We need a floor-mounted six-axis robot arm for customers who load machine tools and shift heavy castings. Today they hang parts on hoists. The arm has to carry 70 kg, gripper included, at 2150 mm reach, counted to the wrist centre. The load's centre sits up to 150 mm ahead of the tool face. It stands between machines and has to serve all of them, so the base must turn a full 180 degrees each way. I want at least 140 deg/s on the three big axes and 230 on the wrist, and it should come back to the same spot within 0.1 mm when it approaches from the same side. Coolant gets everywhere, so IP67. Nothing may hang outside the forearm, because it goes in through machine doors.

Grippers bolt to the standard ISO 9409-1-100-6-M8 face. The pedestals already have M20 anchors on 400 x 370 mm. The arm runs from our existing cabinet, which has the six drives in it and takes 3 x 400 V, 12 kVA. Keep the arm under 600 kg. Customers move it around the hall with a forklift, tines up to 100 x 45 mm, and they won't take it apart for that.

We'd sell about 300 a year. The arm without cabinet has to cost us less than €18,000 to build, and the drives will eat much of that. We're a machine-building shop: I can't spend more than about €10,000 on tooling for any one piece, and two fitters with a hoist and hand tools put each arm together.

**Design reasoning**

**Loads first**

70 kg weighs 687 N. At full stretch its centre lies 902 + 1048 + 190 + 150 = 2290 mm from the shoulder axis, which makes 1570 N m. With the arm's own links, whose masses are estimates, the shoulder holds about 3150 N m and the elbow about 1330. The bearings of the forearm's roll axis see a tilting moment of about 970 N m. Axis 5 holds 687 × 0.34 = 234 N m, or about 250 with the wrist's own weight.

**Decisions**

1. **Links.** Axis 2 stands 200 ahead of axis 1 and 610 above the floor. The upper arm is 902 long, the forearm 1025, and axis 4 runs 220 above axis 3. Reach is 200 + 902 + √(1025² + 220²) = 2150 mm.

2. **No balancer at the shoulder.** A spring that takes 1500 N m on a 200 mm crank must pull 7.5 kN and needs its own pivots. It would still leave 1650 N m, too much for the 1600 N m reducer used at the elbow. One large reducer, rated 3724 N m, does the job with fewer pieces, which serves the cost aim.

3. **Six drives from three motor sizes.** Cycloidal reducers take the shocks and the tilting loads on their own bearings. Holding figures in N m:

| Axis | Needed | Motor through gearing | Reducer rating | deg/s |
|---|---|---|---|---|
| 1 | vertical axis, none | 12.6 × 131.4 × 0.85 = 1407 | 1960 | 180 |
| 2 | 3150 | 35.8 × 139 × 0.85 = 4230 | 3724 | 155 |
| 3 | 1330 | 12.6 × 156 × 0.85 = 1670 | 1600 | 200 |
| 4 | 250, wrist bent square | 3.18 × 103.35 × 0.85 = 279 | 265 | 260 |
| 5 | 250 | 3.18 × 101 × 0.85 = 273 | 275 | 260 |
| 6 | 103, load 150 off its axis | 3.18 × 81 × 0.8 = 206 | 245 | 370 |

   The 4 kW motor on axis 2 would give only 12.6 × 139 × 0.85 = 1490 N m, so that axis gets 7.5 kW. Reducer 4 has two crossed roller rings and is rated for 2400 N m of tilt.

4. **A one-sided upper arm, in iron.** It bolts to the outside of both reducers, so motors 2 and 3 lie in line with their joints on the other side. The waist is a closed box, 150 × 106 with 11 mm walls, 8 under a shallow flute. The shoulder's peak of 9310 N m over a section modulus of about 160,000 mm³ gives under 60 MPa. Milled from solid, the arm would start as a 570 kg steel block. A €10,000 pattern costs €33 an arm in the first year.

5. **Wrist motors inside the forearm.** Motors at the elbow with nested shafts would fill the hollow of axis 4 and push the cables outside, which the brief rules out. Two 3.3 kg motors at 590 and 790 mm cost the elbow only 3.3 × 9.81 × 1.38 = 45 N m. Belts (HTD 5M, 15 wide) run down both sides; a mitre pair in the wrist turns the drive to axis 6.

6. **Aluminium from the elbow on.** Elbow housing, forearm and wrist body are A356. Iron with the same walls would weigh 2.6 times as much, and each extra 10 kg in mid-forearm costs the shoulder about 150 N m.

7. **180 degrees both ways against a hard stop.** A fixed finger 22 wide and a Ø28 dog at 210 mm radius would block asin(25/210) = 7 degrees on each side. The finger therefore swings aside, meets a polyurethane roll and then lies on the wall of a steel block. Drive 1's peak puts about 23 kN on the dog, 50 mm below its root: 23,000 × 50 / 2155 mm³ = 530 MPa, so the dog is 42CrMo4.

8. **Cables inside, with free length to twist.** Thirteen lines rise through axis 1. A loop of 770 mm in the base shares the 180 degrees, 235 degrees a metre. A rubber gland closes the top of the tube. A Ø33 hose runs inside the upper arm and crosses the shoulder and the elbow in free bows; five thin lines go on through axis 4. Motors and brakes need 36 contacts and the encoders with their battery 44, so there are two connectors of different sizes that can't be swapped.

9. **Coolant.** O-rings close the reducers' fixed joints and the motors that stand in grease. Lip seals close the trunnion and the tool flange; reducers 1 to 5 are bought with output seals of their own. NBR gaskets are cut 1.2 and squeezed to 1. The shoulder cover is only a guard on foam, since the motors and plugs under it are IP67 themselves.

10. **Forklift.** Four bent brackets on the base have eyes of 110 × 58. If two carry all 530 kg, each takes 2.6 kN.

**Making 300 a year**

- Base, turret, upper arm (ductile iron), elbow housing, forearm, wrist body and the shoulder, elbow and side covers (A356): sand-cast, then machined. Both seats of the upper arm are cut in one set-up, which keeps axes 2 and 3 parallel. One side-cover pattern serves both sides.
- Shafts, trunnion, tool flange, seal cap, cable tubes, stop dog and hose collar: turned. Pinions and centre gears: 16MnCr5, hobbed and hardened.
- Hatch, rear cover, connector plate, motor plates, gland plates, stop finger and brackets: laser-cut. Stop block and hose clamps: milled. Cover posts: sawn from hexagon bar.
- Gaskets: laser-cut; the cable seal is punched.
- Bought: motors, reducers, belts, pulleys, mitre gears, bearings, seals, connectors, cables, hoses and screws.

**Assembly and service**

1. Stop and reducer 1 go into the base, then the turret and motor 1.
2. Reducer 2, motor 2 and the upper arm follow.
3. The elbow, built with drive 3 and reducer 4, bolts to the arm.
4. The bare forearm goes on. A long straight driver reaches its eight root screws through ports in the fork's crotch, which are then plugged.
5. The wrist is built on the bench and slid into the fork. Reducer 5 enters from one side, the trunnion from the other.
6. The harness goes in with its gland and hose clamps on it, then motors 4 to 6. Belts are tensioned by sliding the motor plates ±4 mm.
7. Hatch, connector plate and covers close it, and the fork brackets go on last.

Grease ports let each reducer be refilled in place. Gauge holes or pads on each joint set its zero. A backup cell keeps the encoder counts with the power off.

**Check against the brief**

- 70 kg, 150 mm ahead: to be tested. By the estimated masses every axis holds it within its rating, but axes 4 and 5 have less than a tenth in hand, so a longer gripper must carry less. For these two it isn't shown until the wrist has been weighed.
- Reach 2150 mm: met, 200 + 902 + 1048 = 2150. An upper arm of 900 would miss it by 2 mm.
- Turn of 180 degrees each way: ±180 as drawn, with nothing to spare, and to be checked again once the stops are sized. At each end the dog stands 0.1 mm from the finger as it rests on its soft roll, so scatter in the castings may squeeze the roll a little.
- Speed: to be tested under load. The limits are set at 155 deg/s on the slowest big axis and 260 on the slowest wrist axis, and the gearing allows more. But lifting 70 kg at full stretch at 140 deg/s takes 3150 × 2.44 / 0.85 = 9 kW, more than motor 2's rated 7.5 kW, so it can only last moments.
- Repeatability 0.1 mm: to be tested. Axis 1's spur pair has 0.2 mm of backlash, which is 0.2 / 98 / 34.86 × 2150 = 0.13 mm at full reach when the approach changes sides.
- IP67: to be tested.
- Nothing outside the forearm: met for the arm's own lines. The gripper's air hose starts at a union in the fork's crotch and runs free past the wrist. For that hose the target is missed: it must be guided close along the wrist, which may cost axes 5 and 6 some of their turn.
- Anchors: met, 400 × 370.
- Tool face: met. Screws, recess, pin hole and the Ø125 rim are those of ISO 9409-1-100-6-M8. A rim of Ø114 would leave the seal cap's screws in reach, but a gripper could then centre only in the Ø63 recess. At 125 the flange hides those screws, so it goes on after them and comes off first.
- Supply: 400 V met; the 12 kVA to be tested, since axis 2 alone draws 9 kW in that lift, and more while it speeds up. The controller must cap what all six drives draw together, and that cap has yet to be worked out. The buyer must still say whether the cabinet's drives give motor 2 its 20 A, and 50 A at peak, and read the 23 bit encoders.
- Mass under 600 kg: to be tested. The estimate is 530 kg; the first arm gets weighed.
- Forklift: to be tested. The 100 × 45 tines fit the 110 × 58 eyes, but the arm must be folded back until its weight lies between the front and rear brackets, 244 apart over their outer faces. On so short a footing it can rock when the truck brakes, but the eyes close round the tines and hold it after 58 − 45 = 13 mm, or 3 degrees, and somewhat more on thinner tines. The brackets' strength under that jolt must still be checked.
- Tooling under €10,000 a piece: not costed; the castings need patterns and core boxes, no dies.
- Two fitters with hand tools: to be tested. The bearings and the cable tube of axis 1 must be pressed in or fitted warm.
- €18,000: not costed. No balancer, three motor sizes, patterns in place of dies and the shared side cover serve it.

Known weak spots: no hard stop survives a crash at full speed and load unharmed, so dog and buffers are then changed. They must still halt the arm: on axis 1 the load alone brings 70 × (3.14 × 2.49)² / 2 = 2140 J, so the stops must be sized for the full energy and crash-tested, and may grow heavier. A thicker dog needs a finger that swings further, or axis 1 falls short of its 180 degrees. Axes 4 to 6 have no hard stops, only the controller's limits. If those fail, axis 4 tears the lines that twist through it, so it needs a stop, which isn't in the model yet. Reducer 3 bears a peak of 4000 N m, but that could tilt reducer 4 with 4000 × 1053 / 1365 = 3090 N m, above its 2400, so the controller holds the torque at axis 3 to 3100, also when axis 2 swings the stretched arm. That still makes 2390 N m, and a sideways swing of axis 1 at the same moment comes on top, so a lower limit for the axes together must be worked out. Axis 6 is driven through axis 5, so the controller corrects it whenever the wrist bends.

**Next**

1. Work out the stops, with one for axis 4, the torque limits that spare reducer 4, the cap on what the six drives draw, and the fork brackets' strength on a braking truck. The model below has none of these changes yet and isn't released without them, nor before the buyer has confirmed that the cabinet's drives suit the motors.
2. Guide the air hose along the wrist by then, and try it on the first arm with axes 5 and 6 at their ends.

design.py (build123d, millimetres) builds the pieces and their assembly, and ends with product, the parts list, where each made piece names the folder of its shop programs. Part 1 of 4:

FILE: design.py
"""Six-axis industrial robot, 70 kg payload, 2150 mm reach."""

import math
from bisect import bisect
from functools import cache
from itertools import accumulate
from typing import NamedTuple

from build123d import *


# ---------------------------------------------------------------- axes and links
SHOULDER_X, SHOULDER_Z = 200, 610  # axis 2: ahead of axis 1, above the floor
UPPER_ARM = 902  # axis 2 to axis 3
OFFSET = 220  # axis 3 to axis 4
FOREARM = 1025  # along axis 4, from axis 3 to the wrist centre
HAND = 190  # wrist centre to the tool face
LEAN, PITCH = 15, 8
RANGES = {1: (-180, 180), 2: (-150, 120), 3: (-80, 190), 4: (-190, 190), 5: (-125, 125), 6: (-360, 360)}  # from upright arm and level forearm
POSE = {1: 0, 2: LEAN, 3: PITCH - LEAN, 4: 0, 5: 0, 6: 0}

# Each link's frame: x along the link, y along the world's y. Base and turret use the world's.
SHOULDER = Pos(SHOULDER_X, 0, SHOULDER_Z)
ARM = SHOULDER * Rot(0, -90 - LEAN, 0)
ELBOW = ARM * Pos(UPPER_ARM, 0, 0) * Rot(0, 90 + LEAN - PITCH, 0)
FORE = ELBOW * Pos(0, 0, OFFSET)
WRIST = FORE * Pos(FOREARM, 0, 0)

DRAFT = 1.2  # on castings, which all part at right angles to y
STOCK = 3  # on the faces of castings that are machined
GASKET, GASKET_SHEET = 1, 1.2  # flat rubber gaskets as fitted, and as cut
SLIP, PRESS = 0.04, 0.02  # taken off a spigot that slides in, added to one that is pressed in
RING_PRESS = 0.015  # taken off the seat of a bearing's outer ring, M7
DOWEL_D, DOWEL_LENGTH = 8, 20
DOWEL_LAND, DOWEL_WAIST = 1.6, 6.4  # the dowels' diamond heads: width of the two lands, and size across the relief
MARK_D, MARK_DEEP = 4, 4  # mastering holes of axes 2 to 6

# ISO metric: pitch, clearance hole, head diameter and key of the socket screws
PITCHES = {3: 0.5, 4: 0.7, 5: 0.8, 6: 1, 8: 1.25, 10: 1.5, 12: 1.75, 16: 2}
CLEARANCE = {3: 3.4, 4: 4.5, 5: 5.5, 6: 6.6, 8: 9, 10: 11, 12: 13.5, 16: 17.5}
HEADS = {3: 5.5, 4: 7, 5: 8.5, 6: 10, 8: 13, 10: 16, 12: 18, 16: 24}
HEX_KEYS = {3: 2.5, 4: 3, 5: 4, 6: 5, 8: 6, 10: 8, 12: 10, 16: 14}
COUNTERBORE = {3: 6.5, 4: 8, 5: 9.5, 6: 11, 8: 14, 10: 18, 12: 20, 16: 26}


# ---------------------------------------------------------------- ways to state a size
def facing(way, x=0, y=0, z=0):
    """A plane through the point whose normal is "+X" to "-Z". Those across y have the link's x as their own, those across x its y."""
    normal = {"X": Vector(1, 0, 0), "Y": Vector(0, 1, 0), "Z": Vector(0, 0, 1)}[way[1]] * (1 if way[0] == "+" else -1)
    return Plane((x, y, z), (0, 1, 0) if way[1] == "X" else (1, 0, 0), normal)


def polar(r, angle, x=0, y=0):
    return x + r * math.cos(math.radians(angle)), y + r * math.sin(math.radians(angle))


def circle(d, count, start=0, spread=(0,)):
    """Points on a pitch circle; with spread, a group of them at each place."""
    return [polar(d / 2, start + 360 * k / count + more) for k in range(count) for more in spread]


def grid(xs, ys):
    return [(x, y) for x in xs for y in ys]


def both(v):
    return -v, v


class Bolts(NamedTuple):
    """A pattern of screws. The joint face looks toward the heads, which bear grip above it."""

    face: Plane
    at: list
    d: int
    length: float
    grip: float
    sunk: float = 0  # depth of the counterbore
    through: float = 0  # thickness of a wall that is tapped right through
    fine: float = 0  # pitch, if not the coarse one
    passage: float = 0  # depth to which the core hole runs on, for a grease port

    @property
    def pitch(self):
        return self.fine or PITCHES[self.d]

    @property
    def thread(self):
        return self.through or math.ceil(self.length - self.grip + 1.5 * self.pitch)

    @property
    def drilled(self):
        return self.through or self.passage or self.thread + 2 * self.pitch

    def on(self, place):
        """The same pattern in the frame of the piece that carries this one at place."""
        return self._replace(face=Plane((place.location if isinstance(place, Plane) else place) * self.face.location))

    def places(self, height=0):
        return [self.face.location * Pos(x, y, height) for x, y in self.at]

    def threads(self):
        return [{"male": False, "d": self.d, "pitch": self.pitch, "from": a.position, "to": b.position} for a, b in zip(self.places(), self.places(-self.thread))]


class Seat(NamedTuple):
    """A machined bore or spot face. Its mouth lies on the plane and looks at the tool."""

    mouth: Plane
    d: float
    depth: float
    lead: float = 0  # lead-in chamfer; a bore that has one is a fit, H7


def grease_port(face, at, depth):
    return Bolts(face, at, 10, 10, 0, fine=1, passage=depth)


def radial(angle, r, y=0):
    """A plane that looks outward from the y axis, turned up from +x by the angle."""
    return Plane(Rot(0, -angle, 0) * facing("+X", r, y).location)


def rectangle(x0, x1, y0, y1, r):
    """Corners (x, y, radius) of a rounded rectangle."""
    return [(x0 + r, y0 + r, r), (x1 - r, y0 + r, r), (x1 - r, y1 - r, r), (x0 + r, y1 - r, r)]


def slot(x0, x1, y, r):
    return [(x0, y, r), (x1, y, r)]


def filleted(points, r):
    """Corners of an anticlockwise polygon, each rounded; a hollow corner gets a negative radius."""
    corners = []
    for a, b, c in zip(points[-1:] + points, points, points[1:] + points[:1]):
        u, v = (Vector(b) - Vector(a)).normalized(), (Vector(c) - Vector(b)).normalized()
        centre = Vector(b) + (v - u) * (r / abs(u.cross(v).Z))
        corners.append((centre.X, centre.Y, math.copysign(r, u.cross(v).Z)))
    return corners


def arcs(corners, inset=0):
    """An outline that runs anticlockwise round circles (x, y, r) like a belt: start, middle, end, centre and radius of each arc."""
    rounds = [(x, y, r - inset) for x, y, r in corners]
    normals = [math.degrees(math.atan2(b[1] - a[1], b[0] - a[0]) + math.asin((a[2] - b[2]) / math.dist(a[:2], b[:2]))) - 90 for a, b in zip(rounds, rounds[1:] + rounds[:1])]
    found = []
    for (x, y, r), first, last in zip(rounds, normals[-1:] + normals, normals):
        turn = (last - first) % 360 - 360 * (r < 0)
        found.append((*(polar(r, first + turn * f, x, y) for f in (0, 0.5, 1)), (x, y), r))
    return found


def outline(corners, inset=0):
    bends = arcs(corners, inset)
    with BuildSketch() as sketch:
        with BuildLine():
            for bend, following in zip(bends, bends[1:] + bends[:1]):
                ThreePointArc(*bend[:3])
                Line(bend[2], following[0])
        make_face()
    return sketch.sketch


# ---------------------------------------------------------------- solids and features
def turned(profile, at=Plane.XY):
    """Points (radius, height) revolved about the plane's normal."""
    with BuildPart() as part:
        with BuildSketch(Plane(at.origin, at.x_dir, -at.y_dir)):
            Polygon(*profile, align=None)
        revolve(axis=Axis(at.origin, at.z_dir))
    return part.part


def tube(d, bore, z0, z1, at=Plane.XY):
    return turned([(bore / 2, z0), (d / 2, z0), (d / 2, z1), (bore / 2, z1)], at)


def prism(corners, at, height, draft=0, edge=0, inset=0):
    """An outline drawn up from the plane, with draft and a rounded top edge."""
    with BuildPart() as part:
        extrude(outline(corners, inset), amount=height, taper=draft)
        if edge:
            fillet(part.faces().sort_by(Axis.Z)[-1].edges(), edge)
    return part.part.moved(at.location)


def drawn(corners, y0, y1, draft=DRAFT, edge=0, inset=0):
    """An outline in x and z, drawn from y0 to y1 as a pattern is: it narrows on the way."""
    near = prism(corners, Plane.XZ, abs(y1 - y0), draft, edge, inset)
    return Pos(0, y0, 0) * (near if y1 < y0 else near.mirror(Plane.XZ))


def parted(corners, near, far, draft=DRAFT, edge=0, inset=0):
    """An outline on the parting, drawn to both sides."""
    return drawn(corners, 0, near, draft, edge, inset) + drawn(corners, 0, far, draft, edge, inset)


def ridge(at, draft=DRAFT, size=700):
    """All that lies beyond the plane, whose face falls away by the draft on both sides of the parting."""
    fall, across = size * math.tan(math.radians(draft)), Vector(0, size, 0)
    points = [at.origin, *(at.origin + across * side + at.z_dir * high for side, high in ((1, -fall), (1, size), (-1, size), (-1, -fall)))]
    run = at.z_dir.cross(across)
    return Solid.extrude(Face(Wire.make_polygon([p - run for p in points])), run * 2)


def cut(*tools):
    add(list(tools), mode=Mode.SUBTRACT)


def face_off(at):
    """Machines away all that lies beyond the plane."""
    split(bisect_by=at, keep=Keep.BOTTOM)


def bore(*seats):
    mouth = lambda s: [(s.d / 2, -s.lead), (s.d / 2 + s.lead + 0.2, 0.2)] if s.lead else [(s.d / 2, 0.2)]
    cut(*(turned([(0, -s.depth), (s.d / 2, -s.depth), *mouth(s), (0, 0.2)], s.mouth) for s in seats))


def face_groove(mean, cord):
    """For an O-ring, in a face at z = 0 that looks up. In this and the next two the ring is squeezed by a fifth."""
    return tube(mean + 1.3 * cord, mean - 1.3 * cord, -0.8 * cord, 0.1)


def shaft_groove(d, cord, z):
    return tube(d + 1, d - 1.6 * cord, z - 0.65 * cord, z + 0.65 * cord)


def bore_groove(d, cord, z):
    return tube(d + 1.6 * cord, d - 1, z - 0.65 * cord, z + 0.65 * cord)


def tap(*patterns):
    holes = []
    for b in patterns:
        r, core = b.d / 2, (b.d - b.pitch) / 2
        floor = [(0, -b.thread - 0.5), (r, -b.thread - 0.5)] if b.through else [(0, -b.drilled - 0.36 * core), (core, -b.drilled), (core, -b.thread), (r, -b.thread)]
        hole = turned([*floor, (r, 1), (0, 1)])
        holes += [place * hole for place in b.places()]
    cut(*holes)


def zero_mark(face):
    """One of a joint's two mastering holes: the two pins of a gauge enter them when the axis stands at zero."""
    cut(turned([(0, -MARK_DEEP - 0.3 * MARK_D), (MARK_D / 2, -MARK_DEEP), (MARK_D / 2, 2), (0, 2)], face))


def drill(*patterns):
    """Clearance holes and counterbores."""
    holes = []
    for b in patterns:
        r, top = CLEARANCE[b.d] / 2, b.grip + b.sunk + 0.5
        head = [(r, b.grip), (COUNTERBORE[b.d] / 2, b.grip), (COUNTERBORE[b.d] / 2, top)] if b.sunk else [(r, top)]
        hole = turned([(0, -0.5), (r, -0.5), *head, (0, top)])
        holes += [place * hole for place in b.places()]
    cut(*holes)


def section(x, y0, y1, z0, z1, n, mid):
    """A superellipse across X: y0 to y1 wide at height mid, z0 to z1 high, both halves leaning in by the draft. n: 2 an ellipse, 6 nearly square."""
    y, half, edges = (y0 + y1) / 2, (y1 - y0) / 2, []
    for high in (z1 - mid, z0 - mid):
        lean = min(math.tan(math.radians(1.5)) * abs(high), 0.6 * half) * min(2 * (n - 2), 1)
        turns = [k * math.pi / 400 for k in range(401)]
        rise = [abs(math.sin(t)) ** (2 / n) if 0 < k < 400 else 0 for k, t in enumerate(turns)]
        fine = [Vector(x, y + (half - lean * r) * math.copysign(abs(math.cos(t)) ** (2 / n), math.cos(t)), mid + high * r) for t, r in zip(turns, rise)]
        run = [0, *accumulate((b - a).length for a, b in zip(fine, fine[1:]))]
        spots = [(bisect(run, s := run[-1] * k / 10) - 1, s) for k in range(1, 10)]
        points = [fine[0], *(fine[i] + (fine[i + 1] - fine[i]) * ((s - run[i]) / (run[i + 1] - run[i])) for i, s in spots), fine[-1]]
        ways = [Vector(0, -lean, way * high).normalized() * (run[-1] / 10) for way in (1, -1)]
        edges.append(Edge.make_spline(points, ways, parameters=list(range(11)), scale=False))
    return Wire(edges)


def even(rows, count):
    """Rows at even steps, on curves that pass through the given ones and never overshoot them."""
    steps = [math.hypot(b[0] - a[0], max(abs(v - u) for u, v in zip(a[1:3], b[1:3]))) for a, b in zip(rows, rows[1:])]
    rates = [[(v - u) / h for u, v in zip(a, b)] for a, b, h in zip(rows, rows[1:], steps)]
    slopes = [rates[0], *([2 * p * q / (p + q) if p * q > 0 else 0 for p, q in zip(a, b)] for a, b in zip(rates, rates[1:])), rates[-1]]
    out = []
    for i in range(count):
        s, k = i * sum(steps) / (count - 1), 0
        while k < len(steps) - 1 and s > steps[k]:
            s, k = s - steps[k], k + 1
        t, h = s / steps[k], steps[k]
        out.append([(1 + 2 * t) * (1 - t) ** 2 * a + t * (1 - t) ** 2 * h * p + t * t * (3 - 2 * t) * b + t * t * (t - 1) * h * q for a, b, p, q in zip(rows[k], rows[k + 1], slopes[k], slopes[k + 1])])
    return out


def body(rows, at, count, wall=0, mid=0):
    """A smooth solid along the plane's x through rows (x, y0, y1, z0, z1, n); with wall, the room inside it."""
    rows = [(x, y0 + wall, y1 - wall, z0 + wall, z1 - wall, n) for x, y0, y1, z0, z1, n in rows]
    return Solid.make_loft([section(*row, mid).moved(at.location) for row in even(rows, count)])


UPRIGHT = Plane((0, 0, 0), (0, 0, 1), (0, 1, 0))  # rows that rise along z: (z, x0, x1, y0, y1, n)


# ---------------------------------------------------------------- bought drives
class Key(NamedTuple):
    """Parallel key, DIN 6885 A."""

    w: int
    h: int
    length: int
    deep: float  # of the keyway in the shaft


class Motor(NamedTuple):
    """AC servo motor with brake and encoder. Its flange face is z = 0, its shaft points up, its sockets lie toward +x."""

    name: str
    square: float
    corners: float  # diameter over the flange's corners
    flange: float
    lengths: tuple  # from the flange face to the back of the stator, the brake and the encoder
    encoder: float
    spigot: tuple  # diameter, height
    shaft: tuple  # diameter, shoulder, end
    key: Key
    bolt: tuple  # pitch circle, thread, length
    end_screw: int
    torque: tuple  # rated and peak, N m
    rpm: int  # the most that it turns
    grams: tuple  # stator, rotor, brake, encoder
    plugs: tuple  # threads of the power and the encoder socket, which differ so that the leads can't be swapped
    rear_sockets: bool = False

    @property
    def bolts(self):
        return Bolts(facing("-Z"), circle(self.bolt[0], 4, 45), self.bolt[1], self.bolt[2], self.flange)

    @property
    def key_place(self):
        return facing("+X", self.shaft[0] / 2 - self.key.deep, 0, (self.shaft[1] + self.shaft[2]) / 2).location * Rot(0, 0, 90)

    @property
    def sockets(self):
        """Mouths of the power and the encoder socket: on the brake's flank, looking toward the flange, or on its back beside the encoder."""
        if self.rear_sockets:
            return [facing("-Z", *polar((self.encoder + self.square) / 4 + 0.5, angle), -self.lengths[1]).location for angle in both(22.5)]
        return [Pos(self.square / 2 + d / 2 + 2, side * (d / 2 + 2.5), 24 - self.lengths[1]) for side, d in zip(both(1), self.plugs)]


LARGE_MOTOR = Motor("AC servo motor 180 flange, 400 V 7.5 kW, 35.8 N m at 2000 rpm, 4000 rpm at most, IP67, 24 V brake, 23 bit absolute encoder",
                    180, 232, 18, (210, 262, 300), 110, (114.3, 4), (35, 10, 79), Key(10, 8, 50, 5), (200, 12, 35), 10, (35.8, 89.5), 4000, (17500, 7000, 3900, 600), (40, 12))
MIDDLE_MOTOR = Motor("AC servo motor 130 flange, 400 V 4 kW, 12.6 N m at 3000 rpm, 6000 rpm at most, IP67, 24 V brake, 23 bit absolute encoder",
                     130, 165, 14, (155, 195, 225), 70, (110, 5), (24, 8, 50), Key(8, 7, 32, 4), (145, 8, 30), 8, (12.6, 37.8), 6000, (8400, 2700, 1900, 300), (23, 12), True)
SMALL_MOTOR = Motor("AC servo motor 80 flange, 400 V 1 kW, 3.18 N m at 3000 rpm, 6000 rpm at most, IP67, 24 V brake, 23 bit absolute encoder",
                    80, 99, 8, (92, 122, 142), 44, (70, 3), (16, 8, 28), Key(5, 5, 16, 3), (90, 5, 14), 6, (3.18, 11.1), 6000, (2000, 650, 550, 100), (15, 12))


class Reducer(NamedTuple):
    """Cycloidal unit on its own main bearings. Its output face is z = 0 and looks up."""

    kind: str
    ratio: float
    rated: float  # N m
    flange: tuple  # diameter, from, to
    case: tuple  # diameter, from, to
    carrier: tuple  # diameter, bore, from
    case_bolts: Bolts
    out_bolts: Bolts
    grams: tuple  # case, carrier, input, one main bearing
    rings: tuple  # O-rings: cord, height of the one round the case, mean diameter of the one in the output face
    dowel: tuple  # clocks the link on the output face
    rollers: tuple = ()  # crossed roller rings in the flange, in place of angular contact bearings: outside diameter, width
    surge: float = 2.5  # times the rated torque that it bears in starts and stops

    @property
    def name(self):
        return f"{self.kind}, {self.ratio} to 1, {self.rated} N m"

    @property
    def dowel_place(self):
        return Pos(*self.dowel) * Rot(0, 0, math.degrees(math.atan2(*self.dowel[::-1])))

    def dowel_seat(self, place):
        return Seat(looking_back(place * Pos(*self.dowel)), DOWEL_D, DOWEL_LENGTH / 2 + 2)


REDUCER_1 = Reducer("hollow cycloidal reducer, size 200C", 34.86, 1960, (346, -43, -18), (298, -96, -10), (270, 120, -102),
                    Bolts(facing("+Z", z=-43), circle(322, 16, 11.25), 12, 45, 25), Bolts(facing("-Z"), circle(240, 9, 20), 16, 100, 78, 24), (14500, 34500, 4300, 600), (3, -58, 213), polar(120, 80))
REDUCER_2 = Reducer("cycloidal reducer, size 380N", 139, 3724, (295, -76, -52), (250, -116, -8), (220, 58, -116),
                    Bolts(facing("+Z", z=-76), circle(272, 16, 11.25), 12, 45, 24), Bolts(facing("+Z"), circle(172, 3, 0, (-33, -11, 11, 33)), 16, 40, 15, 17), (12500, 29000, 1200, 700), (3, -88, 120), polar(86, 60))
REDUCER_3 = Reducer("cycloidal reducer, size 160N", 156, 1600, (238, -56, -25), (194, -98, -8), (170, 42, -98),
                    Bolts(facing("+Z", z=-56), circle(216, 16, 11.25), 10, 40, 20, 11), Bolts(facing("+Z"), circle(122, 3, 60, (-33, -11, 11, 33)), 12, 40, 19, 13), (7400, 13300, 500, 450), (2, -68, 80), (61, 0))
# Each of its two crossed roller rings, 120 x 150 x 16, is rated 24 kN running and 43 kN static on a pitch circle of 134: 1600 and 2900 N m of tilt
REDUCER_4 = Reducer("hollow cycloidal reducer on two crossed roller rings, flange 184, for a tilting moment of 2400 N m", 36.57, 265, (184, -64, -8), (144, -84, -8), (120, 56, -84),
                    Bolts(facing("+Z", z=-64), circle(166, 8, 22.5), 8, 45, 30, 26), Bolts(facing("+Z"), circle(96, 2, 90, (-51, -17, 17, 51)), 10, 35, 15.6), (4100, 4200, 600, 720), (2, -74, 112), (48, 0), (150, 16))
REDUCER_5 = Reducer("flat cycloidal reducer, size 25", 101, 275, (133, -43, -38), (114, -43, -4), (98, 36, -42),
                    Bolts(facing("-Z", z=-38), circle(124, 12, 15), 5, 12, 5), Bolts(facing("-Z"), circle(76, 3, 60, both(12)), 8, 45, 33, 9), (1000, 1900, 300, 75), (2, -31, 91), polar(38, 120))
REDUCER_6 = Reducer("compact cycloidal reducer, size 25", 81, 245, (133, -22, -2), (113, -38, -2), (90, 30, -56),
                    Bolts(facing("+Z", z=-22), circle(123, 12, 15), 5, 40, 26), Bolts(facing("+Z"), circle(48, 1, 180, [37.5 * k for k in range(-4, 5)]), 8, 45, 33, 9), (1350, 2200, 130, 60), (2, -30, 66), (24, 0))
# Two more O-rings (face, mean diameter, cord) keep both its circles of screws outside the grease
CASE_6_RINGS = {"Front": (facing("+Z", z=REDUCER_6.case[2]), 107, 2)}
CARRIER_6_RINGS = {"Inner": (Plane.XY, 34.5, 1.5)}
CARRIER_5_RINGS = {"Inner": (Plane.XY, 52, 2)}  # keeps the grease from the screws' through holes, which lead to belt 5
# Grease is pumped in at one end of each reducer and leaves at the other. Reducer 1 drains through its case, between two O-rings, reducers 2 and 3 through the upper arm's hubs,
# and reducer 4 through its flange, between the roller rings; reducer 5 has both ports in its carrier's back
DRAIN_1_Z, DRAIN_1_D, DRAIN_1_RING = -66, 8, (REDUCER_1.rings[0], -77)
REDUCER_4_PORT = grease_port(facing("+X", REDUCER_4.flange[0] / 2, 0, sum(REDUCER_4.flange[1:]) / 2), [(0, 0)], 34)  # on the far side
REDUCER_5_PORTS = [grease_port(facing("-Z", z=REDUCER_5.carrier[2]), [polar(37, angle)], depth) for angle, depth in ((0, 34), (120, 14))]

# Spur stages of axes 1 and 4: module, teeth of the pinion and the centre gear
MODULE_1, PINION_1, GEAR_1 = 2, 26, 98
MODULE_4, PINION_4, GEAR_4 = 1.5, 23, 65
BACKLASH = 0.1
CENTRES_1, CENTRES_4 = MODULE_1 * (PINION_1 + GEAR_1) / 2, MODULE_4 * (PINION_4 + GEAR_4) / 2
MOTOR_1_ANGLE = 76  # round axis 1, from straight ahead

# Belts of axes 5 and 6, HTD 5M
BELT_PITCH, BELT_WIDTH, PULLEY_TEETH = 5, 15, 36
BELT_5, BELT_6 = 1050, 650  # pitch lengths
MOTOR_5_X, MOTOR_6_X = (FOREARM - (length - PULLEY_TEETH * BELT_PITCH) / 2 for length in (BELT_5, BELT_6))
WRIST_MOTOR_Y, PLATE_THICK = 58, 6
PULLEY_Y = WRIST_MOTOR_Y + SMALL_MOTOR.shaft[1]

# Where the drives sit, each in the frame of the link that is named
OUTPUT_1_Z, OUTPUT_Y, OUTPUT_4_X, OUTPUT_5_Y, OUTPUT_6_X = 328, -128, 312, -26, 142
R1_ON_BASE = facing("+Z", z=OUTPUT_1_Z).location
R1_ON_TURRET = R1_ON_BASE * Rot(0, 0, MOTOR_1_ANGLE)
R2_ON_TURRET = facing("-Y", SHOULDER_X, OUTPUT_Y, SHOULDER_Z).location
R2_ON_ARM = facing("-Y", y=OUTPUT_Y).location
R3_ON_ARM = facing("-Y", UPPER_ARM, OUTPUT_Y).location
R3_ON_ELBOW = facing("-Y", y=OUTPUT_Y).location
R4_ON_FORE = facing("+X", OUTPUT_4_X).location
R4_ON_ELBOW = Pos(0, 0, OFFSET) * R4_ON_FORE
R5_ON_WRIST = facing("+Y", y=OUTPUT_5_Y).location
R5_ON_FORE = Pos(FOREARM, 0, 0) * R5_ON_WRIST
R6_ON_WRIST = facing("+X", OUTPUT_6_X).location
MOTOR_1_Z, MOTOR_2_Y, MOTOR_3_Y, MOTOR_4_X = 395, 20, 0, 185
M1_ON_TURRET = facing("-Z", *polar(CENTRES_1, MOTOR_1_ANGLE), MOTOR_1_Z).location
M2_ON_TURRET = facing("-Y", SHOULDER_X, MOTOR_2_Y, SHOULDER_Z).location * Rot(0, 0, -90)
M3_ON_ELBOW = facing("-Y", y=MOTOR_3_Y).location * Rot(0, 0, 90)
M4_ON_ELBOW = facing("+X", MOTOR_4_X, 0, OFFSET - CENTRES_4).location * Rot(0, 0, 90)
M5_ON_FORE = facing("-Y", MOTOR_5_X, -WRIST_MOTOR_Y).location * Rot(0, 0, 180)
M6_ON_FORE = facing("+Y", MOTOR_6_X, WRIST_MOTOR_Y).location * Rot(0, 0, 180)


def looking_back(place, z=0):
    """The face that a unit at place is bolted against, seen from the unit."""
    return Plane(place * Pos(0, 0, z) * Rot(180, 0, 0))


def looking_out(place, z=0):
    return Plane(place * Pos(0, 0, z))


# ---------------------------------------------------------------- base
BASE_TOP, BASE_WALL = 297, 13
BASE_ROWS = [(24, -222, 250, -205, 205, 2.75), (45, -214, 235, -203, 203, 2.55), (90, -203, 213, -199, 199, 2.25), (145, -195, 198, -194, 194, 2.05), (200, -192, 192, -192, 192, 2), (BASE_TOP + 8, -192, 192, -192, 192, 2)]
FOOT_REAR, FOOT_FRONT, FOOT_HALF, FOOT_THICK, FOOT_CORNER = -232, 262, 228, 34, 30
FOOT_WAIST_X, FOOT_WAIST_Y = 128, 208  # the recess on each side that takes the fork brackets
RELIEF_HALF, RELIEF_DEEP = 135, 4  # between the pads that stand on the floor
ANCHORS, ANCHOR_D, ANCHOR_SPOT, ANCHOR_Z = grid((-185, 215), both(185)), 22, 40, 28  # for M20 anchors
FLOOR_DOWELS, FLOOR_DOWEL_D = grid((170,), both(200)), 12
BOX_REAR, BOX_HALF, BOX_TOP = -290, 110, 238
BOX_WINDOW = rectangle(-88, 88, 42, 208, 14)
HATCH_D, HATCH_RECESS, HATCH_Z, HATCH_THICK = 310, 352, 10, 3  # the opening underneath
EARTH_X, EARTH_Z, ZERO_PAD_Z, ZERO_PAD_X = -248, 93, 226, 197
EARTH_PAD = rectangle(EARTH_X - 22, EARTH_X + 22, EARTH_Z - 12, EARTH_Z + 12, 3)
STOP_X, STOP_LENGTH, STOP_HALF, STOP_HIGH, STOP_Z = -260, 54, 52, 34, BOX_TOP + 7
STOP_PIVOT_X, STOP_PIVOT_D, STOP_PIVOT_DEEP = -268, 10, 16
BRACKET_X, BRACKET_Z, BRACKET_HIGH, BRACKET_THICK, BRACKET_BEND, BRACKET_REACH = 122, 5, 95, 10, 12, 400
BRACKET_RESTS = [rectangle(x - 11, x + 11, 20, 90, 5) for x in both(89)]  # the top of each bracket bears here when the robot hangs

BASE_SEATS = [Seat(facing("+Z", z=BASE_TOP), REDUCER_1.flange[0] + 2, BASE_TOP - OUTPUT_1_Z - REDUCER_1.flange[1]),
              Seat(looking_out(R1_ON_BASE, REDUCER_1.flange[1]), REDUCER_1.case[0], 42, 1)]
HATCH_SEAT = Seat(facing("-Z"), HATCH_RECESS, HATCH_Z)
HATCH_BOLTS = Bolts(facing("-Z", z=HATCH_Z), circle(332, 16, 11.25), 5, 12, HATCH_THICK + GASKET)
CONNECTOR_PLATE_BOLTS = Bolts(facing("-X", BOX_REAR), grid(both(98), (-40, -125, -210)), 6, 16, 4 + GASKET, 8)
STOP_BOLTS = Bolts(facing("+Z", STOP_X, 0, STOP_Z), grid((-14,), both(39)), 12, 40, STOP_HIGH - 13, 13)
BRACKET_HOLES, BRACKET_HOLE_Z = (48, 86), 18
BRACKET_BOLTS = [Bolts(facing(way, y=y, z=BRACKET_HOLE_Z), [(side * x, 0) for side in both(1) for x in BRACKET_HOLES], 12, 30, BRACKET_THICK) for way, y in (("-Y", -FOOT_WAIST_Y), ("+Y", FOOT_WAIST_Y))]
EARTH_HOLES = Bolts(facing("-Y", EARTH_X, -BOX_HALF - 4, EARTH_Z), grid(both(12.5), (0,)), 6, 8, 0)
ZERO_HOLES = Bolts(facing("+X", ZERO_PAD_X, 0, ZERO_PAD_Z), grid(both(9), (0,)), 5, 7, 0)
JACK_HOLES = Bolts(facing("-Z"), grid((148,), both(212)), 10, 0, 0, through=FOOT_THICK)  # for levelling screws
BASE_PORT = grease_port(facing("+Y", 0, BASE_ROWS[-1][2], OUTPUT_1_Z + DRAIN_1_Z), [(0, 0)], 46)


@cache
def base_skin():
    """The base as cast, without its hollow."""
    lean = FOOT_HALF * math.tan(math.radians(DRAFT))
    half = [(FOOT_FRONT, 0), (FOOT_FRONT - lean, FOOT_HALF - FOOT_CORNER), (FOOT_FRONT - lean - FOOT_CORNER, FOOT_HALF), (FOOT_WAIST_X + 8, FOOT_HALF), (FOOT_WAIST_X, FOOT_WAIST_Y),
            (-FOOT_WAIST_X, FOOT_WAIST_Y), (-FOOT_WAIST_X - 8, FOOT_HALF), (FOOT_REAR + lean + FOOT_CORNER / 2, FOOT_HALF), (FOOT_REAR + lean, FOOT_HALF - FOOT_CORNER / 2), (FOOT_REAR, 0)]
    with BuildPart() as skin:
        add(prism(filleted(half + [(x, -y) for x, y in half[-2:0:-1]], 8), facing("+Z", z=-3 * STOCK), 2 * FOOT_THICK))
        cut(ridge(facing("+Z", z=FOOT_THICK)))
        add(body(BASE_ROWS, UPRIGHT, 14))
        add(parted(rectangle(BOX_REAR - 2 * STOCK, -120, 20, BOX_TOP, 6), -BOX_HALF, BOX_HALF, edge=3))
        add(parted(rectangle(BOX_REAR - STOCK, STOP_X + STOP_LENGTH / 2 + 2, BOX_TOP - 10, STOP_Z + STOCK, 3), -STOP_HALF - 3, STOP_HALF + 3))
        add(drawn(EARTH_PAD, -BOX_HALF + 4, -BOX_HALF - 4, 5))
        add([drawn(rest, side * 150, side * FOOT_WAIST_Y, 2) for rest in BRACKET_RESTS for side in both(1)])
        add(parted(rectangle(180, ZERO_PAD_X, ZERO_PAD_Z - 9, ZERO_PAD_Z + 9, 2), -18, 18))
    return skin.part


@cache
def base_room():
    """What the core leaves hollow."""
    with BuildPart() as room:
        add(body([(32, -212, 230, -200, 200, 2.5), *BASE_ROWS[2:-1], (245, *BASE_ROWS[-1][1:])], UPRIGHT, 10, BASE_WALL))
        add(tube(HATCH_D, 0, -40, 40))
        add(prism(BOX_WINDOW, facing("+X", BOX_REAR - 45), 200))
    return room.part


def make_base():
    with BuildPart() as base:
        add(base_skin())
        cut(base_room())
        for plane in (facing("-Z"), facing("+Z", z=BASE_TOP), facing("-X", BOX_REAR)):
            face_off(plane)
        with Locations((0, 0, 0)):
            Box(3 * FOOT_FRONT, 2 * RELIEF_HALF, 2 * RELIEF_DEEP, mode=Mode.SUBTRACT)
        with Locations((STOP_X, 0, STOP_Z + 5)):
            Box(STOP_LENGTH + 16, 2 * STOP_HALF + 16, 10, mode=Mode.SUBTRACT)
        bore(*BASE_SEATS, HATCH_SEAT, Seat(facing("+Z", STOP_PIVOT_X, 0, STOP_Z), STOP_PIVOT_D, STOP_PIVOT_DEEP + 2))
        for x, y in ANCHORS:
            cut(tube(ANCHOR_D, 0, -1, FOOT_THICK, facing("+Z", x, y)), tube(ANCHOR_SPOT, 0, ANCHOR_Z, 2 * FOOT_THICK, facing("+Z", x, y)))
        cut(*(tube(FLOOR_DOWEL_D, 0, -1, FOOT_THICK, facing("+Z", x, y)) for x, y in FLOOR_DOWELS))
        tap(REDUCER_1.case_bolts.on(R1_ON_BASE), HATCH_BOLTS, CONNECTOR_PLATE_BOLTS, STOP_BOLTS, *BRACKET_BOLTS, EARTH_HOLES, ZERO_HOLES, JACK_HOLES, BASE_PORT)
    return base.part


# ---------------------------------------------------------------- turret
TURRET_Z, TURRET_FLOOR, TURRET_R = 312, 372, 186
TURRET_ROWS = [(TURRET_Z - 9, -TURRET_R, TURRET_R, -TURRET_R, TURRET_R, 2), (325, -TURRET_R, TURRET_R + 3, -TURRET_R, TURRET_R, 2), (TURRET_FLOOR + 4, -TURRET_R, 222, -TURRET_R + 3, TURRET_R - 3, 2)]
BARREL_R, BARREL_NEAR, BARREL_FAR = 175, -55, 50
TURRET_SIDE = [(SHOULDER_X, SHOULDER_Z, BARREL_R), (60, 378, 240), (-161, 356, 20), (160, 356, 20)]
TURRET_POCKET, TURRET_WEB_Y = [(-116, 400, 32), (58, 400, 32), (58, 440, 30), (-16, 546, 28), (60, 378, 208)], 40
RIM_2_R, RIM_2_Y = 161, -88  # stands round the reducer's screws
FACET_R, FACET_SWEEP, FACET_Z = 179, 190, 317  # the scoop on the skirt that lets the arm swing past
MOTOR_1_PAD = rectangle(-42, 102, 345, MOTOR_1_Z + STOCK + 2, 8)
MOTOR_1_PAD_Y, MOTOR_1_FACE = 190, rectangle(-67, 186, BARREL_FAR + 2, BARREL_FAR + 146, 40)  # its face has the face mill's corners
LIFT_X, LIFT_Z, LIFT_D = 332, 737, 50  # boss for a lifting eye
DOG_X, DOG_D, DOG_LENGTH, DOG_SHANK = 210, 28, 59, 36  # the dog stands in a bore, so that its thread takes no bending
DOG_RIB_X, DOG_RIB_HALF = 232, 23
LUG_2, LUG_3 = (194, 60), (146, 50)  # stop lugs on the upper arm: from the axis, half width
BUFFER_D, BUFFER_HIGH, BUFFER_2_Y, BUFFER_3_Y = 25, 15, -106, -121
BUFFER_LAND = BUFFER_D / 2 + 2  # from a buffer's middle to the edges of its lug
TUBE_1_D, GEAR_ROOM_1 = 75, 31  # seat of the cable tube; height of the gear room
SKIRT_GROOVE, TURRET_PORT_ANGLES = (334, 280), (128, 150)
TURRET_HOLLOW = filleted([(104, 386), (160, 386), (270, 470), (230, 500), (72, 700), (-26, 600), (14, 580), (104, 452)], 8)
WHITE_HOSE, WHITE_HOSE_D, WEB_HOLE_D = (-38, 447), 30, 35  # where the motors' conduit passes the web
CLIP_THICK = 1.5
HOSE_CLIP_BOLT = Bolts(Plane(Pos(0, 0, TURRET_FLOOR) * Rot(DRAFT, 0, 0) * Pos(68, -138, 0) * Rot(0, 0, 34)), [(0, 0)], 6, 10, CLIP_THICK)  # holds the black hose's end on the floor

_skirt = facing("-Z", z=TURRET_Z)
TURRET_UNDER = [Seat(_skirt, 344, 12), Seat(_skirt.offset(-12), REDUCER_1.carrier[0], OUTPUT_1_Z - TURRET_Z - 12, 1),
                Seat(looking_back(R1_ON_BASE), 204, GEAR_ROOM_1), Seat(looking_back(R1_ON_BASE, GEAR_ROOM_1), TUBE_1_D, 34, 1)]
TURRET_OVER = [Seat(looking_back(M1_ON_TURRET), MIDDLE_MOTOR.spigot[0], 7, 1), Seat(looking_back(M1_ON_TURRET, 7), 59, 55)]
TURRET_NEAR = [Seat(facing("-Y", SHOULDER_X, RIM_2_Y, SHOULDER_Z), REDUCER_2.flange[0] + 4, OUTPUT_Y - REDUCER_2.flange[1] - RIM_2_Y),
               Seat(looking_out(R2_ON_TURRET, REDUCER_2.flange[1]), REDUCER_2.case[0], 44, 1)]
TURRET_FAR = [Seat(facing("+Y", SHOULDER_X, BARREL_FAR, SHOULDER_Z), 290, BARREL_FAR - MOTOR_2_Y), Seat(looking_back(M2_ON_TURRET), LARGE_MOTOR.spigot[0], 29, 1)]
DOG_SEAT = Seat(facing("-Z", DOG_X, 0, TURRET_Z), DOG_D, DOG_SHANK, 0.5)
DOG_BOLT = Bolts(DOG_SEAT.mouth.offset(-DOG_SHANK), [(0, 0)], 16, 20, 0)
LIFT_HOLE = Bolts(facing("+Z", LIFT_X, 0, LIFT_Z), [(0, 0)], 16, 22, 0)
POST_STUDS = Bolts(looking_back(M2_ON_TURRET), [*circle(202, 4)[1:], (104, 66)], 8, 14, 0)
REAR_STUD, REAR_BOSS_D = POST_STUDS._replace(face=facing("+Y", -76, 66, 472), at=[(0, 0)]), 26  # carries the cover's rear lobe
TURRET_MARK = facing("-X", SHOULDER_X - RIM_2_R, RIM_2_Y + 12, SHOULDER_Z)
TURRET_PORTS = [*(grease_port(Plane((Rot(0, 0, angle) * facing("+X", TURRET_R, 0, 344).location)), [(0, 0)], 88) for angle in TURRET_PORT_ANGLES), grease_port(looking_back(M2_ON_TURRET), [(103, -35), (-103, 35)], 30)]


def stop_block(x, z, lug, turns, r):
    """The block between the places where the arm's two buffers stand 3 mm past the ends of the range, the arm pointing along turns."""
    along, half = lug[0], lug[1] + BUFFER_HIGH + 3
    flank = lambda turn, side, more: polar(side * half, turn + 90, *polar(along + more, turn, x, z))
    return [flank(turns[0], 1, -r), flank(turns[0], 1, r), flank(turns[1], -1, r), flank(turns[1], -1, -r)]


@cache
def turret_skin():
    """The turret as cast, without its bores."""
    a, b, c, d = stop_block(SHOULDER_X, SHOULDER_Z, LUG_2, (90 + RANGES[2][1], 450 + RANGES[2][0]), BUFFER_LAND + 4)
    with BuildPart() as skin:
        add(body(TURRET_ROWS, UPRIGHT, 6))
        cut(ridge(facing("+Z", z=TURRET_FLOOR)))
        sweep = turned([(0, 0), (FACET_SWEEP, 0), (FACET_SWEEP + 4, TURRET_R + 5), (0, TURRET_R + 5)], facing("-Y", z=FACET_Z + FACET_SWEEP + 4))
        cut((sweep & Solid.make_box(300, 100, 100, Plane((-150, -TURRET_R - 10, TURRET_Z)))) - turned([(0, TURRET_Z), (FACET_R, TURRET_Z), (FACET_R - 6, 2 * TURRET_FLOOR - TURRET_Z), (0, 2 * TURRET_FLOOR - TURRET_Z)]))
        side = drawn(TURRET_SIDE, 0, BARREL_NEAR, 2, 6) + drawn(TURRET_SIDE, 0, BARREL_FAR, 2)
        add(side - drawn(TURRET_POCKET, BARREL_NEAR - 5, TURRET_WEB_Y, 1.5, 20))
        add(turned([(0, 0), (RIM_2_R + 1.5, 0), (RIM_2_R, -RIM_2_Y - 2), (RIM_2_R - 2, -RIM_2_Y), (0, -RIM_2_Y)], facing("-Y", SHOULDER_X, 0, SHOULDER_Z)))
        block = filleted([a, b, (122, 416), (122, TURRET_FLOOR - 14), (142, TURRET_FLOOR - 14), (142, 410), c, d], 3)
        add(drawn(block, BARREL_NEAR + 10, BUFFER_2_Y - BUFFER_LAND, edge=1))
        add(parted(filleted([c, d, (c[0] - 40, d[1]), (c[0] - 40, c[1])], 2), BARREL_NEAR + 10, DOG_RIB_HALF, inset=-1))  # carries the block's front corner to the parting
        add(drawn(MOTOR_1_PAD, BARREL_FAR - 5, MOTOR_1_PAD_Y, edge=3))
        add(turned([(0, -85), (LIFT_D / 2 + 2, -85), (LIFT_D / 2, STOCK), (0, STOCK)], facing("+Z", LIFT_X, 0, LIFT_Z)))
        add(parted(rectangle(170, DOG_RIB_X, TURRET_Z - STOCK, 395, 3), *both(DOG_RIB_HALF), edge=2))
        add(drawn(rectangle(DOG_RIB_X - 17, DOG_RIB_X - 2, TURRET_Z + 2, TURRET_Z + 16, 2), 10, DOG_RIB_HALF + 10))  # zero mark of axis 1
        add(turned([(0, -20), (REAR_BOSS_D / 2 + 1, -20), (REAR_BOSS_D / 2, STOCK), (0, STOCK)], REAR_STUD.face))
    return skin.part


@cache
def turret_rooms():
    """Cored out under the skirt, behind the barrel and beside the lifting boss."""
    with BuildPart() as groove:
        add(tube(*SKIRT_GROOVE, TURRET_Z + 8, TURRET_FLOOR - 22))
        cut(tube(96, 0, TURRET_Z, TURRET_FLOOR, facing("+Z", *polar(CENTRES_1, MOTOR_1_ANGLE))))
        cut(*(Rot(0, 0, angle) * prism(slot(0, TURRET_R, 0, 11), facing("+Z", z=TURRET_Z), 60) for angle in TURRET_PORT_ANGLES))
    with BuildPart() as pockets:
        add([drawn(TURRET_HOLLOW, BARREL_FAR, -6, 0), drawn([(*polar(148, angle, SHOULDER_X, SHOULDER_Z), 11) for angle in (32, 50)], BARREL_FAR, 9, 0)])
        cut(tube(TURRET_FAR[0].d - 8, 0, -10, MOTOR_2_Y, facing("+Y", SHOULDER_X, 0, SHOULDER_Z)))
    return groove.part, pockets.part


def make_turret():
    with BuildPart() as turret:
        add(turret_skin())
        cut(*turret_rooms())
        face_off(facing("-Z", z=TURRET_Z))
        cut(tube(LIFT_D + 2, 0, 0, 20, LIFT_HOLE.face), tube(REAR_BOSS_D + 2, 0, 0, 2 * STOCK, REAR_STUD.face))
        cut(prism(MOTOR_1_FACE, facing("+Z", z=MOTOR_1_Z), 10))
        bore(*TURRET_UNDER, *TURRET_OVER, *TURRET_NEAR, *TURRET_FAR, DOG_SEAT, REDUCER_1.dowel_seat(R1_ON_TURRET))
        zero_mark(TURRET_MARK)
        cut(tube(WEB_HOLE_D, 0, TURRET_WEB_Y - 5, BARREL_FAR + 1, facing("+Y", WHITE_HOSE[0], 0, WHITE_HOSE[1])))
        tap(REDUCER_1.out_bolts.on(R1_ON_TURRET), REDUCER_2.case_bolts.on(R2_ON_TURRET), MIDDLE_MOTOR.bolts.on(M1_ON_TURRET), LARGE_MOTOR.bolts.on(M2_ON_TURRET), DOG_BOLT, LIFT_HOLE, POST_STUDS, REAR_STUD, HOSE_CLIP_BOLT, *TURRET_PORTS)
    return turret.part


# The cover guards motors 1 and 2 from knocks and dirt; they and their plugs are sealed themselves
HOOD = [(SHOULDER_X, SHOULDER_Z, BARREL_R - 4), (-64, 459, 85), (146, 459, 85)]
FOAM, FOAM_SHEET = 4, 6  # the cover's gasket as fitted and as cut; it takes up the scatter of the cast faces
HOOD_Y, HOOD_END, HOOD_DRAFT, HOOD_EDGE = BARREL_FAR + FOAM, 335, 4.5, 42
HOOD_RIM, HOOD_WALL, HOOD_TAPER = 4, 7, 0.6  # the wall thickens toward the end, through which it is poured
STUD_PLACES = POST_STUDS.places() + REAR_STUD.places()
HOOD_BOLTS = Bolts(facing("+Y", y=HOOD_END - HOOD_WALL), [(p.position.X, -p.position.Z) for p in STUD_PLACES], 8, 20, HOOD_WALL)
HOOD_NOTCH = (MOTOR_1_PAD[0][0] - 11, MOTOR_1_PAD[1][0] + 11, MOTOR_1_PAD_Y + 6)  # round the pad of motor 1
BONDED_SEALS = {6: (6.7, 11, 1), 8: (8.7, 14, 1)}  # under heads whose holes lead into a closed room: bore, diameter, thickness
HOOD_SPOTS = [Seat(Plane(place), 18, BONDED_SEALS[8][2]) for place in HOOD_BOLTS.places(HOOD_WALL)]


def hood_form(hollow=False, stock=0):
    """The cover over motors 1 and 2 as a solid, or its hollow."""
    wall, draft = HOOD_WALL * hollow, HOOD_DRAFT + HOOD_TAPER * hollow
    return drawn(HOOD, HOOD_Y - stock, HOOD_END - wall, draft, HOOD_EDGE - wall, HOOD_RIM * hollow - stock * math.tan(math.radians(draft)))


def hood_notch():
    return prism(filleted([(HOOD_NOTCH[0] - 4, 0), (HOOD_NOTCH[1] + 4, 0), HOOD_NOTCH[1:], HOOD_NOTCH[::2]], 8), facing("+Z", z=TURRET_FLOOR - 10), 50)


def make_shoulder_cover():
    with BuildPart() as cover:
        add(hood_form())
        cut(hood_form(hollow=True), hood_notch())
        drill(HOOD_BOLTS)
        bore(*HOOD_SPOTS)
    return cover.part


# ---------------------------------------------------------------- upper arm
ARM_PARTING, ARM_WALL = 190, 11  # like all heights of the arm, measured outward from the robot's middle plane
HUB_2_R, HUB_3_R = 143, 103
# along, half width, inner face, outer face, fullness
ARM_BEAM = [(0, HUB_2_R, 168, 232, 4.5), (60, 136, 164, 247, 4.5), (128, 121, 162, 261, 4.5), (185, 109, 162, 269, 4.5), (250, 98, 165, 273, 4.5), (310, 89, 168, 275, 4.3), (380, 82, 170, 276, 4.2),
            (450, 78, 170, 277, 4.2), (560, 75, 170, 276, 4.2), (680, 76, 168, 272, 4.2), (760, 82, 165, 264, 4.4), (830, 94, 164, 249, 4.5), (UPPER_ARM, HUB_3_R, 168, 230, 4.5)]
ARM_TIP = (178, 202)
ARM_SPAN, ARM_MOUTH = (95, 835), 90  # length of the hollow, and its greatest half width
DISH_FLOOR, DISH_TOP, RIB_TOP = 160, 290, 207
# Hubs: along, neck (radius, height), skirt's bore, dish (floor radius; at its top: shift, half length, half width), first rib, ribs' bosses (from the axis, diameter)
HUBS = [(0, [(134, 186), (137, 150), (146, 118), (158, 96), (158, 90)], 259, (110, 30, 160, 137), 60, (85, 28)),
        (UPPER_ARM, [(95, 186), (99, 155), (109, 128), (119, 110), (119, 105)], 200, (80, -36, 136, 99), 0, (80, 22))]
ARM_PADS, ARM_PAD_TOP = (235, 678), 285
PAD_RAMP, PAD_RAMP_FALL = 36, 24  # the upper pad runs out into the beam: length, angle
CLAMP_TOP, HOSE_HEIGHT = 250, 222  # the hose is clamped inside the arm, under each pad
CLAMP_BOLTS = Bolts(facing("-Y", y=-CLAMP_TOP), grid((0,), both(16)), 5, 40, 27, 8)
ARM_PAD_BOLTS = CLAMP_BOLTS._replace(at=grid(ARM_PADS, both(16)))
ARM_SCOOP = [(262, 8, 274), (330, 26, 273), (450, 30, 274), (570, 26, 273), (652, 8, 274)]  # shallow flute between the pads: along, half width, floor
ARM_SEATS = [seat for (x, neck, skirt, *_), unit in zip(HUBS, (REDUCER_2, REDUCER_3))
             for seat in (Seat(facing("+Y", x, -neck[-1][1]), skirt, -OUTPUT_Y - 4 - neck[-1][1]), Seat(facing("+Y", x, OUTPUT_Y + 4), unit.carrier[0], 4, 1))]
BUFFER_STUDS = [Bolts(facing(way, x, y, side * half), [(0, 0)], 6, 12, 0) for x, half, y in ((*LUG_2, BUFFER_2_Y), (UPPER_ARM - LUG_3[0], LUG_3[1], BUFFER_3_Y)) for way, side in (("+Z", 1), ("-Z", -1))]
ARM_PORTS = grease_port(facing("-Y", y=-RIB_TOP), [(x, 0) for x, *_ in HUBS], RIB_TOP + OUTPUT_Y + 1)  # in the middle of each dish, under the hose
ARM_MARKS = [facing("+Z", x, -neck[-2][1] - 1, neck[-2][0]) for x, neck, *_ in HUBS]

def arm_rows():
    """The beam, closed at each end by its hub's half circle."""
    rows = [(x, -half, half, inner, outer, n) for x, half, inner, outer, n in ARM_BEAM]
    end = lambda row, way: [(row[0] + way * row[2] * math.cos(t), -row[2] * math.sin(t), row[2] * math.sin(t), *(v + (tip - v) * math.cos(t) for v, tip in zip(row[3:5], ARM_TIP)), row[5]) for t in map(math.radians, range(8, 90, 10))]
    return end(rows[0], -1) + rows + end(rows[-1], 1)[::-1]


@cache
def arm_skin():
    """The upper arm as cast, without its hollow, dishes and seats."""
    with BuildPart() as skin:
        add(body(arm_rows(), Plane.XZ, 40, mid=ARM_PARTING))
        cut(body([(x, -half - 14, half + 14, floor, floor + 24, 2) for x, half, floor in ARM_SCOOP], Plane.XZ, 7, mid=286))
        for x, neck, *_ in HUBS:
            with BuildSketch(Plane((x, 0, 0), (1, 0, 0), (0, 0, -1))):
                with BuildLine():
                    Spline(*neck[:-1])
                    Polyline(neck[-2], neck[-1], (0, neck[-1][1]), (0, neck[0][1]), neck[0])
                make_face()
            revolve(axis=Axis((x, 0, 0), (0, 1, 0)))
        for x, ramp in zip(ARM_PADS, (0, PAD_RAMP)):
            pad = drawn(rectangle(x - 14 - ramp, x + 14, -29, 29, 6), -ARM_PAD_TOP + 20, -ARM_PAD_TOP, 5, 2)
            add(pad.split(facing("-Y", x - 12, -ARM_PAD_TOP).rotated((0, 0, -PAD_RAMP_FALL)), Keep.BOTTOM) if ramp else pad)
        for b in BUFFER_STUDS[::2]:
            x, y, half = b.face.origin
            lean = (ARM_PARTING + y - 18) * math.tan(math.radians(DRAFT))
            add(drawn(rectangle(x - BUFFER_LAND - 2, x + BUFFER_LAND + 2, -half - lean, half + lean, 2), -ARM_PARTING + 8, y + BUFFER_LAND, edge=1.5))
    return skin.part


@cache
def arm_room():
    """The hollow beam and the two ribbed dishes that it opens into."""
    with BuildPart() as room:
        rows = [(x, -min(half, ARM_MOUTH), min(half, ARM_MOUTH), inner, outer, n) for x, half, inner, outer, n in ARM_BEAM[3:-2]]
        add(body([(ARM_SPAN[0], -ARM_MOUTH + 20, ARM_MOUTH - 20, *rows[0][3:]), *rows, (ARM_SPAN[1], -66, 66, *rows[-1][3:])], Plane.XZ, 11, ARM_WALL, ARM_PARTING + 12))
        cut(*(drawn(rectangle(x - 16, x + 16, -30, 30, 5), -ARM_PAD_TOP, -CLAMP_TOP, 3) for x in ARM_PADS))
        for x, _, _, (floor, shift, length, width), first, (reach, boss) in HUBS:
            with BuildPart(mode=Mode.PRIVATE) as dish:
                with BuildSketch(facing("-Y", x, -DISH_FLOOR)):
                    Circle(floor)
                with BuildSketch(facing("-Y", x + shift, -DISH_TOP)):
                    Ellipse(length, width)
                loft()
                with BuildSketch(facing("-Y", x, -DISH_FLOOR + 1)):
                    Circle(boss * 0.8)
                    with PolarLocations(reach, 3, first):
                        Circle(boss / 2)
                        Rectangle(2 * reach, 11)
                extrude(amount=RIB_TOP - DISH_FLOOR + 1, mode=Mode.SUBTRACT)
            add(dish.part)
    return room.part


def make_upper_arm():
    with BuildPart() as arm:
        add(arm_skin())
        cut(arm_room())
        bore(*ARM_SEATS, REDUCER_2.dowel_seat(R2_ON_ARM), REDUCER_3.dowel_seat(R3_ON_ARM))
        drill(REDUCER_2.out_bolts.on(R2_ON_ARM), REDUCER_3.out_bolts.on(R3_ON_ARM), ARM_PAD_BOLTS)
        tap(*BUFFER_STUDS, ARM_PORTS)
        for mark in ARM_MARKS:
            zero_mark(mark)
    return arm.part


# ---------------------------------------------------------------- elbow housing
ELBOW_R, ELBOW_NEAR, ELBOW_FAR, ELBOW_WALL, ELBOW_BLEND = 121, -76, 58, 7, 18
ELBOW_FRONT = OUTPUT_4_X + REDUCER_4.flange[1]
ELBOW_ROWS = [(-100, 112, 228, -74, 74, 3.5), (-30, 122, 270, -79, 79, 3.5), (20, 124, 289, -81, 81, 3.4), (100, 124, 307, -85, 85, 2.8), (160, 125, 314, -93, 93, 2.15), (200, 125, 315, -95, 95, 2), (ELBOW_FRONT + 6, 125, 315, -95, 95, 2)]
ELBOW_SIDE = [(0, 0, ELBOW_R), (236, 74, -52), (218, 156, 22), (150, 190, 22), (-48, 188, 22), (-72, 110, 30)]
ELBOW_BACK = Plane(Rot(0, 20, 0) * facing("-X", -ELBOW_R - 3).location)  # the face under the rear cover
BACK_THICK = 5
ELBOW_TUNNEL = rectangle(-44, 44, 106, 244, 10)  # the way in for motor 4
ELBOW_GUSSETS = [([(122, 12), (176, 114), (44, 114), (86, 88), (113, 48)], -62), ([(-96, 62), (-40, 114), (-79, 114)], -40), ([(120, 64), (142, 66), (120, 100), (106, 88)], -116)]  # cored out, as far as y
MOTOR_4_FACE = rectangle(-43, 43, -43, 43, 25)
ELBOW_RIBS = [(-6, 188, 84), (-6, 203, 85), (-2, 218, 85), (9, 233, 84), (26, 248, 81)]  # rear end, height, crest
RIBS_FRONT, RIBS_RISE = 112, 2.5  # they follow the flank, which widens by this angle
ELBOW_PADS, ELBOW_PAD_TOP = (115, 196), 323
ELBOW_PAD_HOLES = Bolts(facing("+Z", z=ELBOW_PAD_TOP), grid(ELBOW_PADS, both(26)), 8, 9, 0)
ENTRY, ENTRY_D, ENTRY_Y, HOSE_D = (156, 222), 72, -104, 33  # boss that takes the hose
SEAL_4, TUBE_4_BORE, TUBE_4_FLANGE = (35, 52, 7), 30, (78, 3)
GEAR_ROOM_4_X = 197

_front = facing("+X", ELBOW_FRONT, 0, OFFSET)
ELBOW_NEAR_SEATS = [Seat(facing("-Y", y=ELBOW_NEAR), 2 * ELBOW_R + 2, OUTPUT_Y - REDUCER_3.flange[1] - ELBOW_NEAR), Seat(looking_out(R3_ON_ELBOW, REDUCER_3.flange[1]), REDUCER_3.case[0], 45, 1)]
ENTRY_SEATS = [Seat(facing("-Y", ENTRY[0], ENTRY_Y, ENTRY[1]), 58, 6), Seat(facing("-Y", ENTRY[0], ENTRY_Y + 6, ENTRY[1]), HOSE_D + 5, 28)]
ELBOW_FAR_SEATS = [Seat(facing("+Y", y=ELBOW_FAR), 226, 2), Seat(facing("+Y", y=ELBOW_FAR - 2), 182, ELBOW_FAR - 2 - MOTOR_3_Y), Seat(looking_back(M3_ON_ELBOW), MIDDLE_MOTOR.spigot[0], 28, 1)]
ELBOW_FRONT_SEATS = [Seat(_front, REDUCER_4.case[0], 22, 1), Seat(_front.offset(-22), 106, ELBOW_FRONT - 22 - GEAR_ROOM_4_X),
                     Seat(_front.offset(GEAR_ROOM_4_X - ELBOW_FRONT), SEAL_4[1], SEAL_4[2] + 0.5, 0.5), Seat(_front.offset(GEAR_ROOM_4_X - ELBOW_FRONT - 7), SEAL_4[0] + 5, 10)]
ELBOW_REAR_SEATS = [Seat(looking_back(M4_ON_ELBOW), SMALL_MOTOR.spigot[0], 4), Seat(looking_back(M4_ON_ELBOW, 4), 41, 33)]
ELBOW_COVER_BOLTS = Bolts(facing("+Y", y=ELBOW_FAR - 2), circle(206, 6), 5, 20, 8 + GASKET)
BACK_BOLTS = Bolts(ELBOW_BACK, grid(both(50.5), (-76, -140, -204)), 5, 14, BACK_THICK + GASKET)
COLLAR_BOLTS = Bolts(ENTRY_SEATS[1].mouth, circle(48, 3, -60), 4, 10, 3)
ELBOW_PORTS = [grease_port(looking_back(M3_ON_ELBOW), [(-77, 0), (0, 77)], 30), *(grease_port(Plane(Pos(216, 0, OFFSET) * Rot(angle, 0, 0) * facing("+Y", y=95).location), [(0, 0)], 45) for angle in (0, 40))]
ELBOW_MARKS = [radial(180, ELBOW_R - 1, ELBOW_NEAR + 12), facing("+Y", ELBOW_FRONT - 8, ELBOW_ROWS[-1][4], OFFSET)]


@cache
def elbow_skin():
    """The elbow housing as cast, without its hollow and bores."""
    a, b, c, d = stop_block(0, 0, LUG_3, (270 - RANGES[3][0], 270 - RANGES[3][1]), BUFFER_LAND + 4)
    with BuildPart() as skin:
        add(body(ELBOW_ROWS, Plane.XZ, 16))
        add(drawn(ELBOW_SIDE, 0, ELBOW_NEAR, edge=ELBOW_BLEND) + drawn(ELBOW_SIDE, 0, ELBOW_FAR, 3))
        add(turned([(0, 40), (ELBOW_R - 1.3, 40), (ELBOW_R - 2.1, -ELBOW_NEAR), (0, -ELBOW_NEAR)], facing("-Y")))
        add(drawn(filleted([a, b, polar(172, 35), c, d, polar(ELBOW_R + 5, 35)], 3), ELBOW_NEAR + 22, BUFFER_3_Y - BUFFER_LAND, edge=1))
        add(parted(filleted([a, b, polar(172, 35), polar(ELBOW_R + 5, 35)], 3), ELBOW_NEAR + 22, 12, inset=-1))  # carries the block's front corner to the parting
        for x, z, crest in ELBOW_RIBS:
            add([Pos(x, side * crest, z) * Rot(0, 0, side * RIBS_RISE) * drawn(slot(0, RIBS_FRONT - x, 0, 5), -side * 14, 0, 5, 3) for side in both(1)])
        for x in ELBOW_PADS:
            add(parted(rectangle(x - 12, x + 12, ELBOW_PAD_TOP - 38, ELBOW_PAD_TOP + 0.5, 2), -38, 38))
        add(turned([(0, 60), (ENTRY_D / 2 + 2, 60), (ENTRY_D / 2, -ENTRY_Y - 2), (ENTRY_D / 2 - 2, -ENTRY_Y), (0, -ENTRY_Y)], facing("-Y", ENTRY[0], 0, ENTRY[1])))
    return skin.part


@cache
def elbow_room():
    """What the core leaves hollow."""
    with BuildPart() as room:
        add(body([(-20, 126, 272, -79, 79, 3.5), *ELBOW_ROWS[2:-1]], Plane.XZ, 10, ELBOW_WALL + 1))
        add(prism(ELBOW_TUNNEL, facing("+X", -170), 370))
        face_off(facing("+X", MOTOR_4_X - STOCK))
        add(prism(rectangle(-24, 24, 12, 43, 8), facing("+Z", z=70), 50))  # the leads of motor 3 pass here
        add([drawn(filleted(corners, 5), 42, near, 0) for corners, near in ELBOW_GUSSETS])
    return room.part


def make_elbow_housing():
    with BuildPart() as housing:
        add(elbow_skin())
        cut(elbow_room())
        face_off(facing("+X", ELBOW_FRONT))
        face_off(ELBOW_BACK)
        cut(prism(MOTOR_4_FACE, looking_back(M4_ON_ELBOW), STOCK + 1))
        bore(*ELBOW_NEAR_SEATS, *ENTRY_SEATS, *ELBOW_FAR_SEATS, *ELBOW_FRONT_SEATS, *ELBOW_REAR_SEATS)
        tap(REDUCER_3.case_bolts.on(R3_ON_ELBOW), REDUCER_4.case_bolts.on(R4_ON_ELBOW), MIDDLE_MOTOR.bolts.on(M3_ON_ELBOW), SMALL_MOTOR.bolts.on(M4_ON_ELBOW), ELBOW_COVER_BOLTS, BACK_BOLTS, COLLAR_BOLTS, ELBOW_PAD_HOLES, *ELBOW_PORTS)
        for mark in ELBOW_MARKS:
            zero_mark(mark)
    return housing.part


CAN_R, CAN_END_R, CAN_LENGTH, CAN_WALL, CAN_EDGE, CAN_FLANGE = 97, 85, 236, 4, 22, (222, 8)
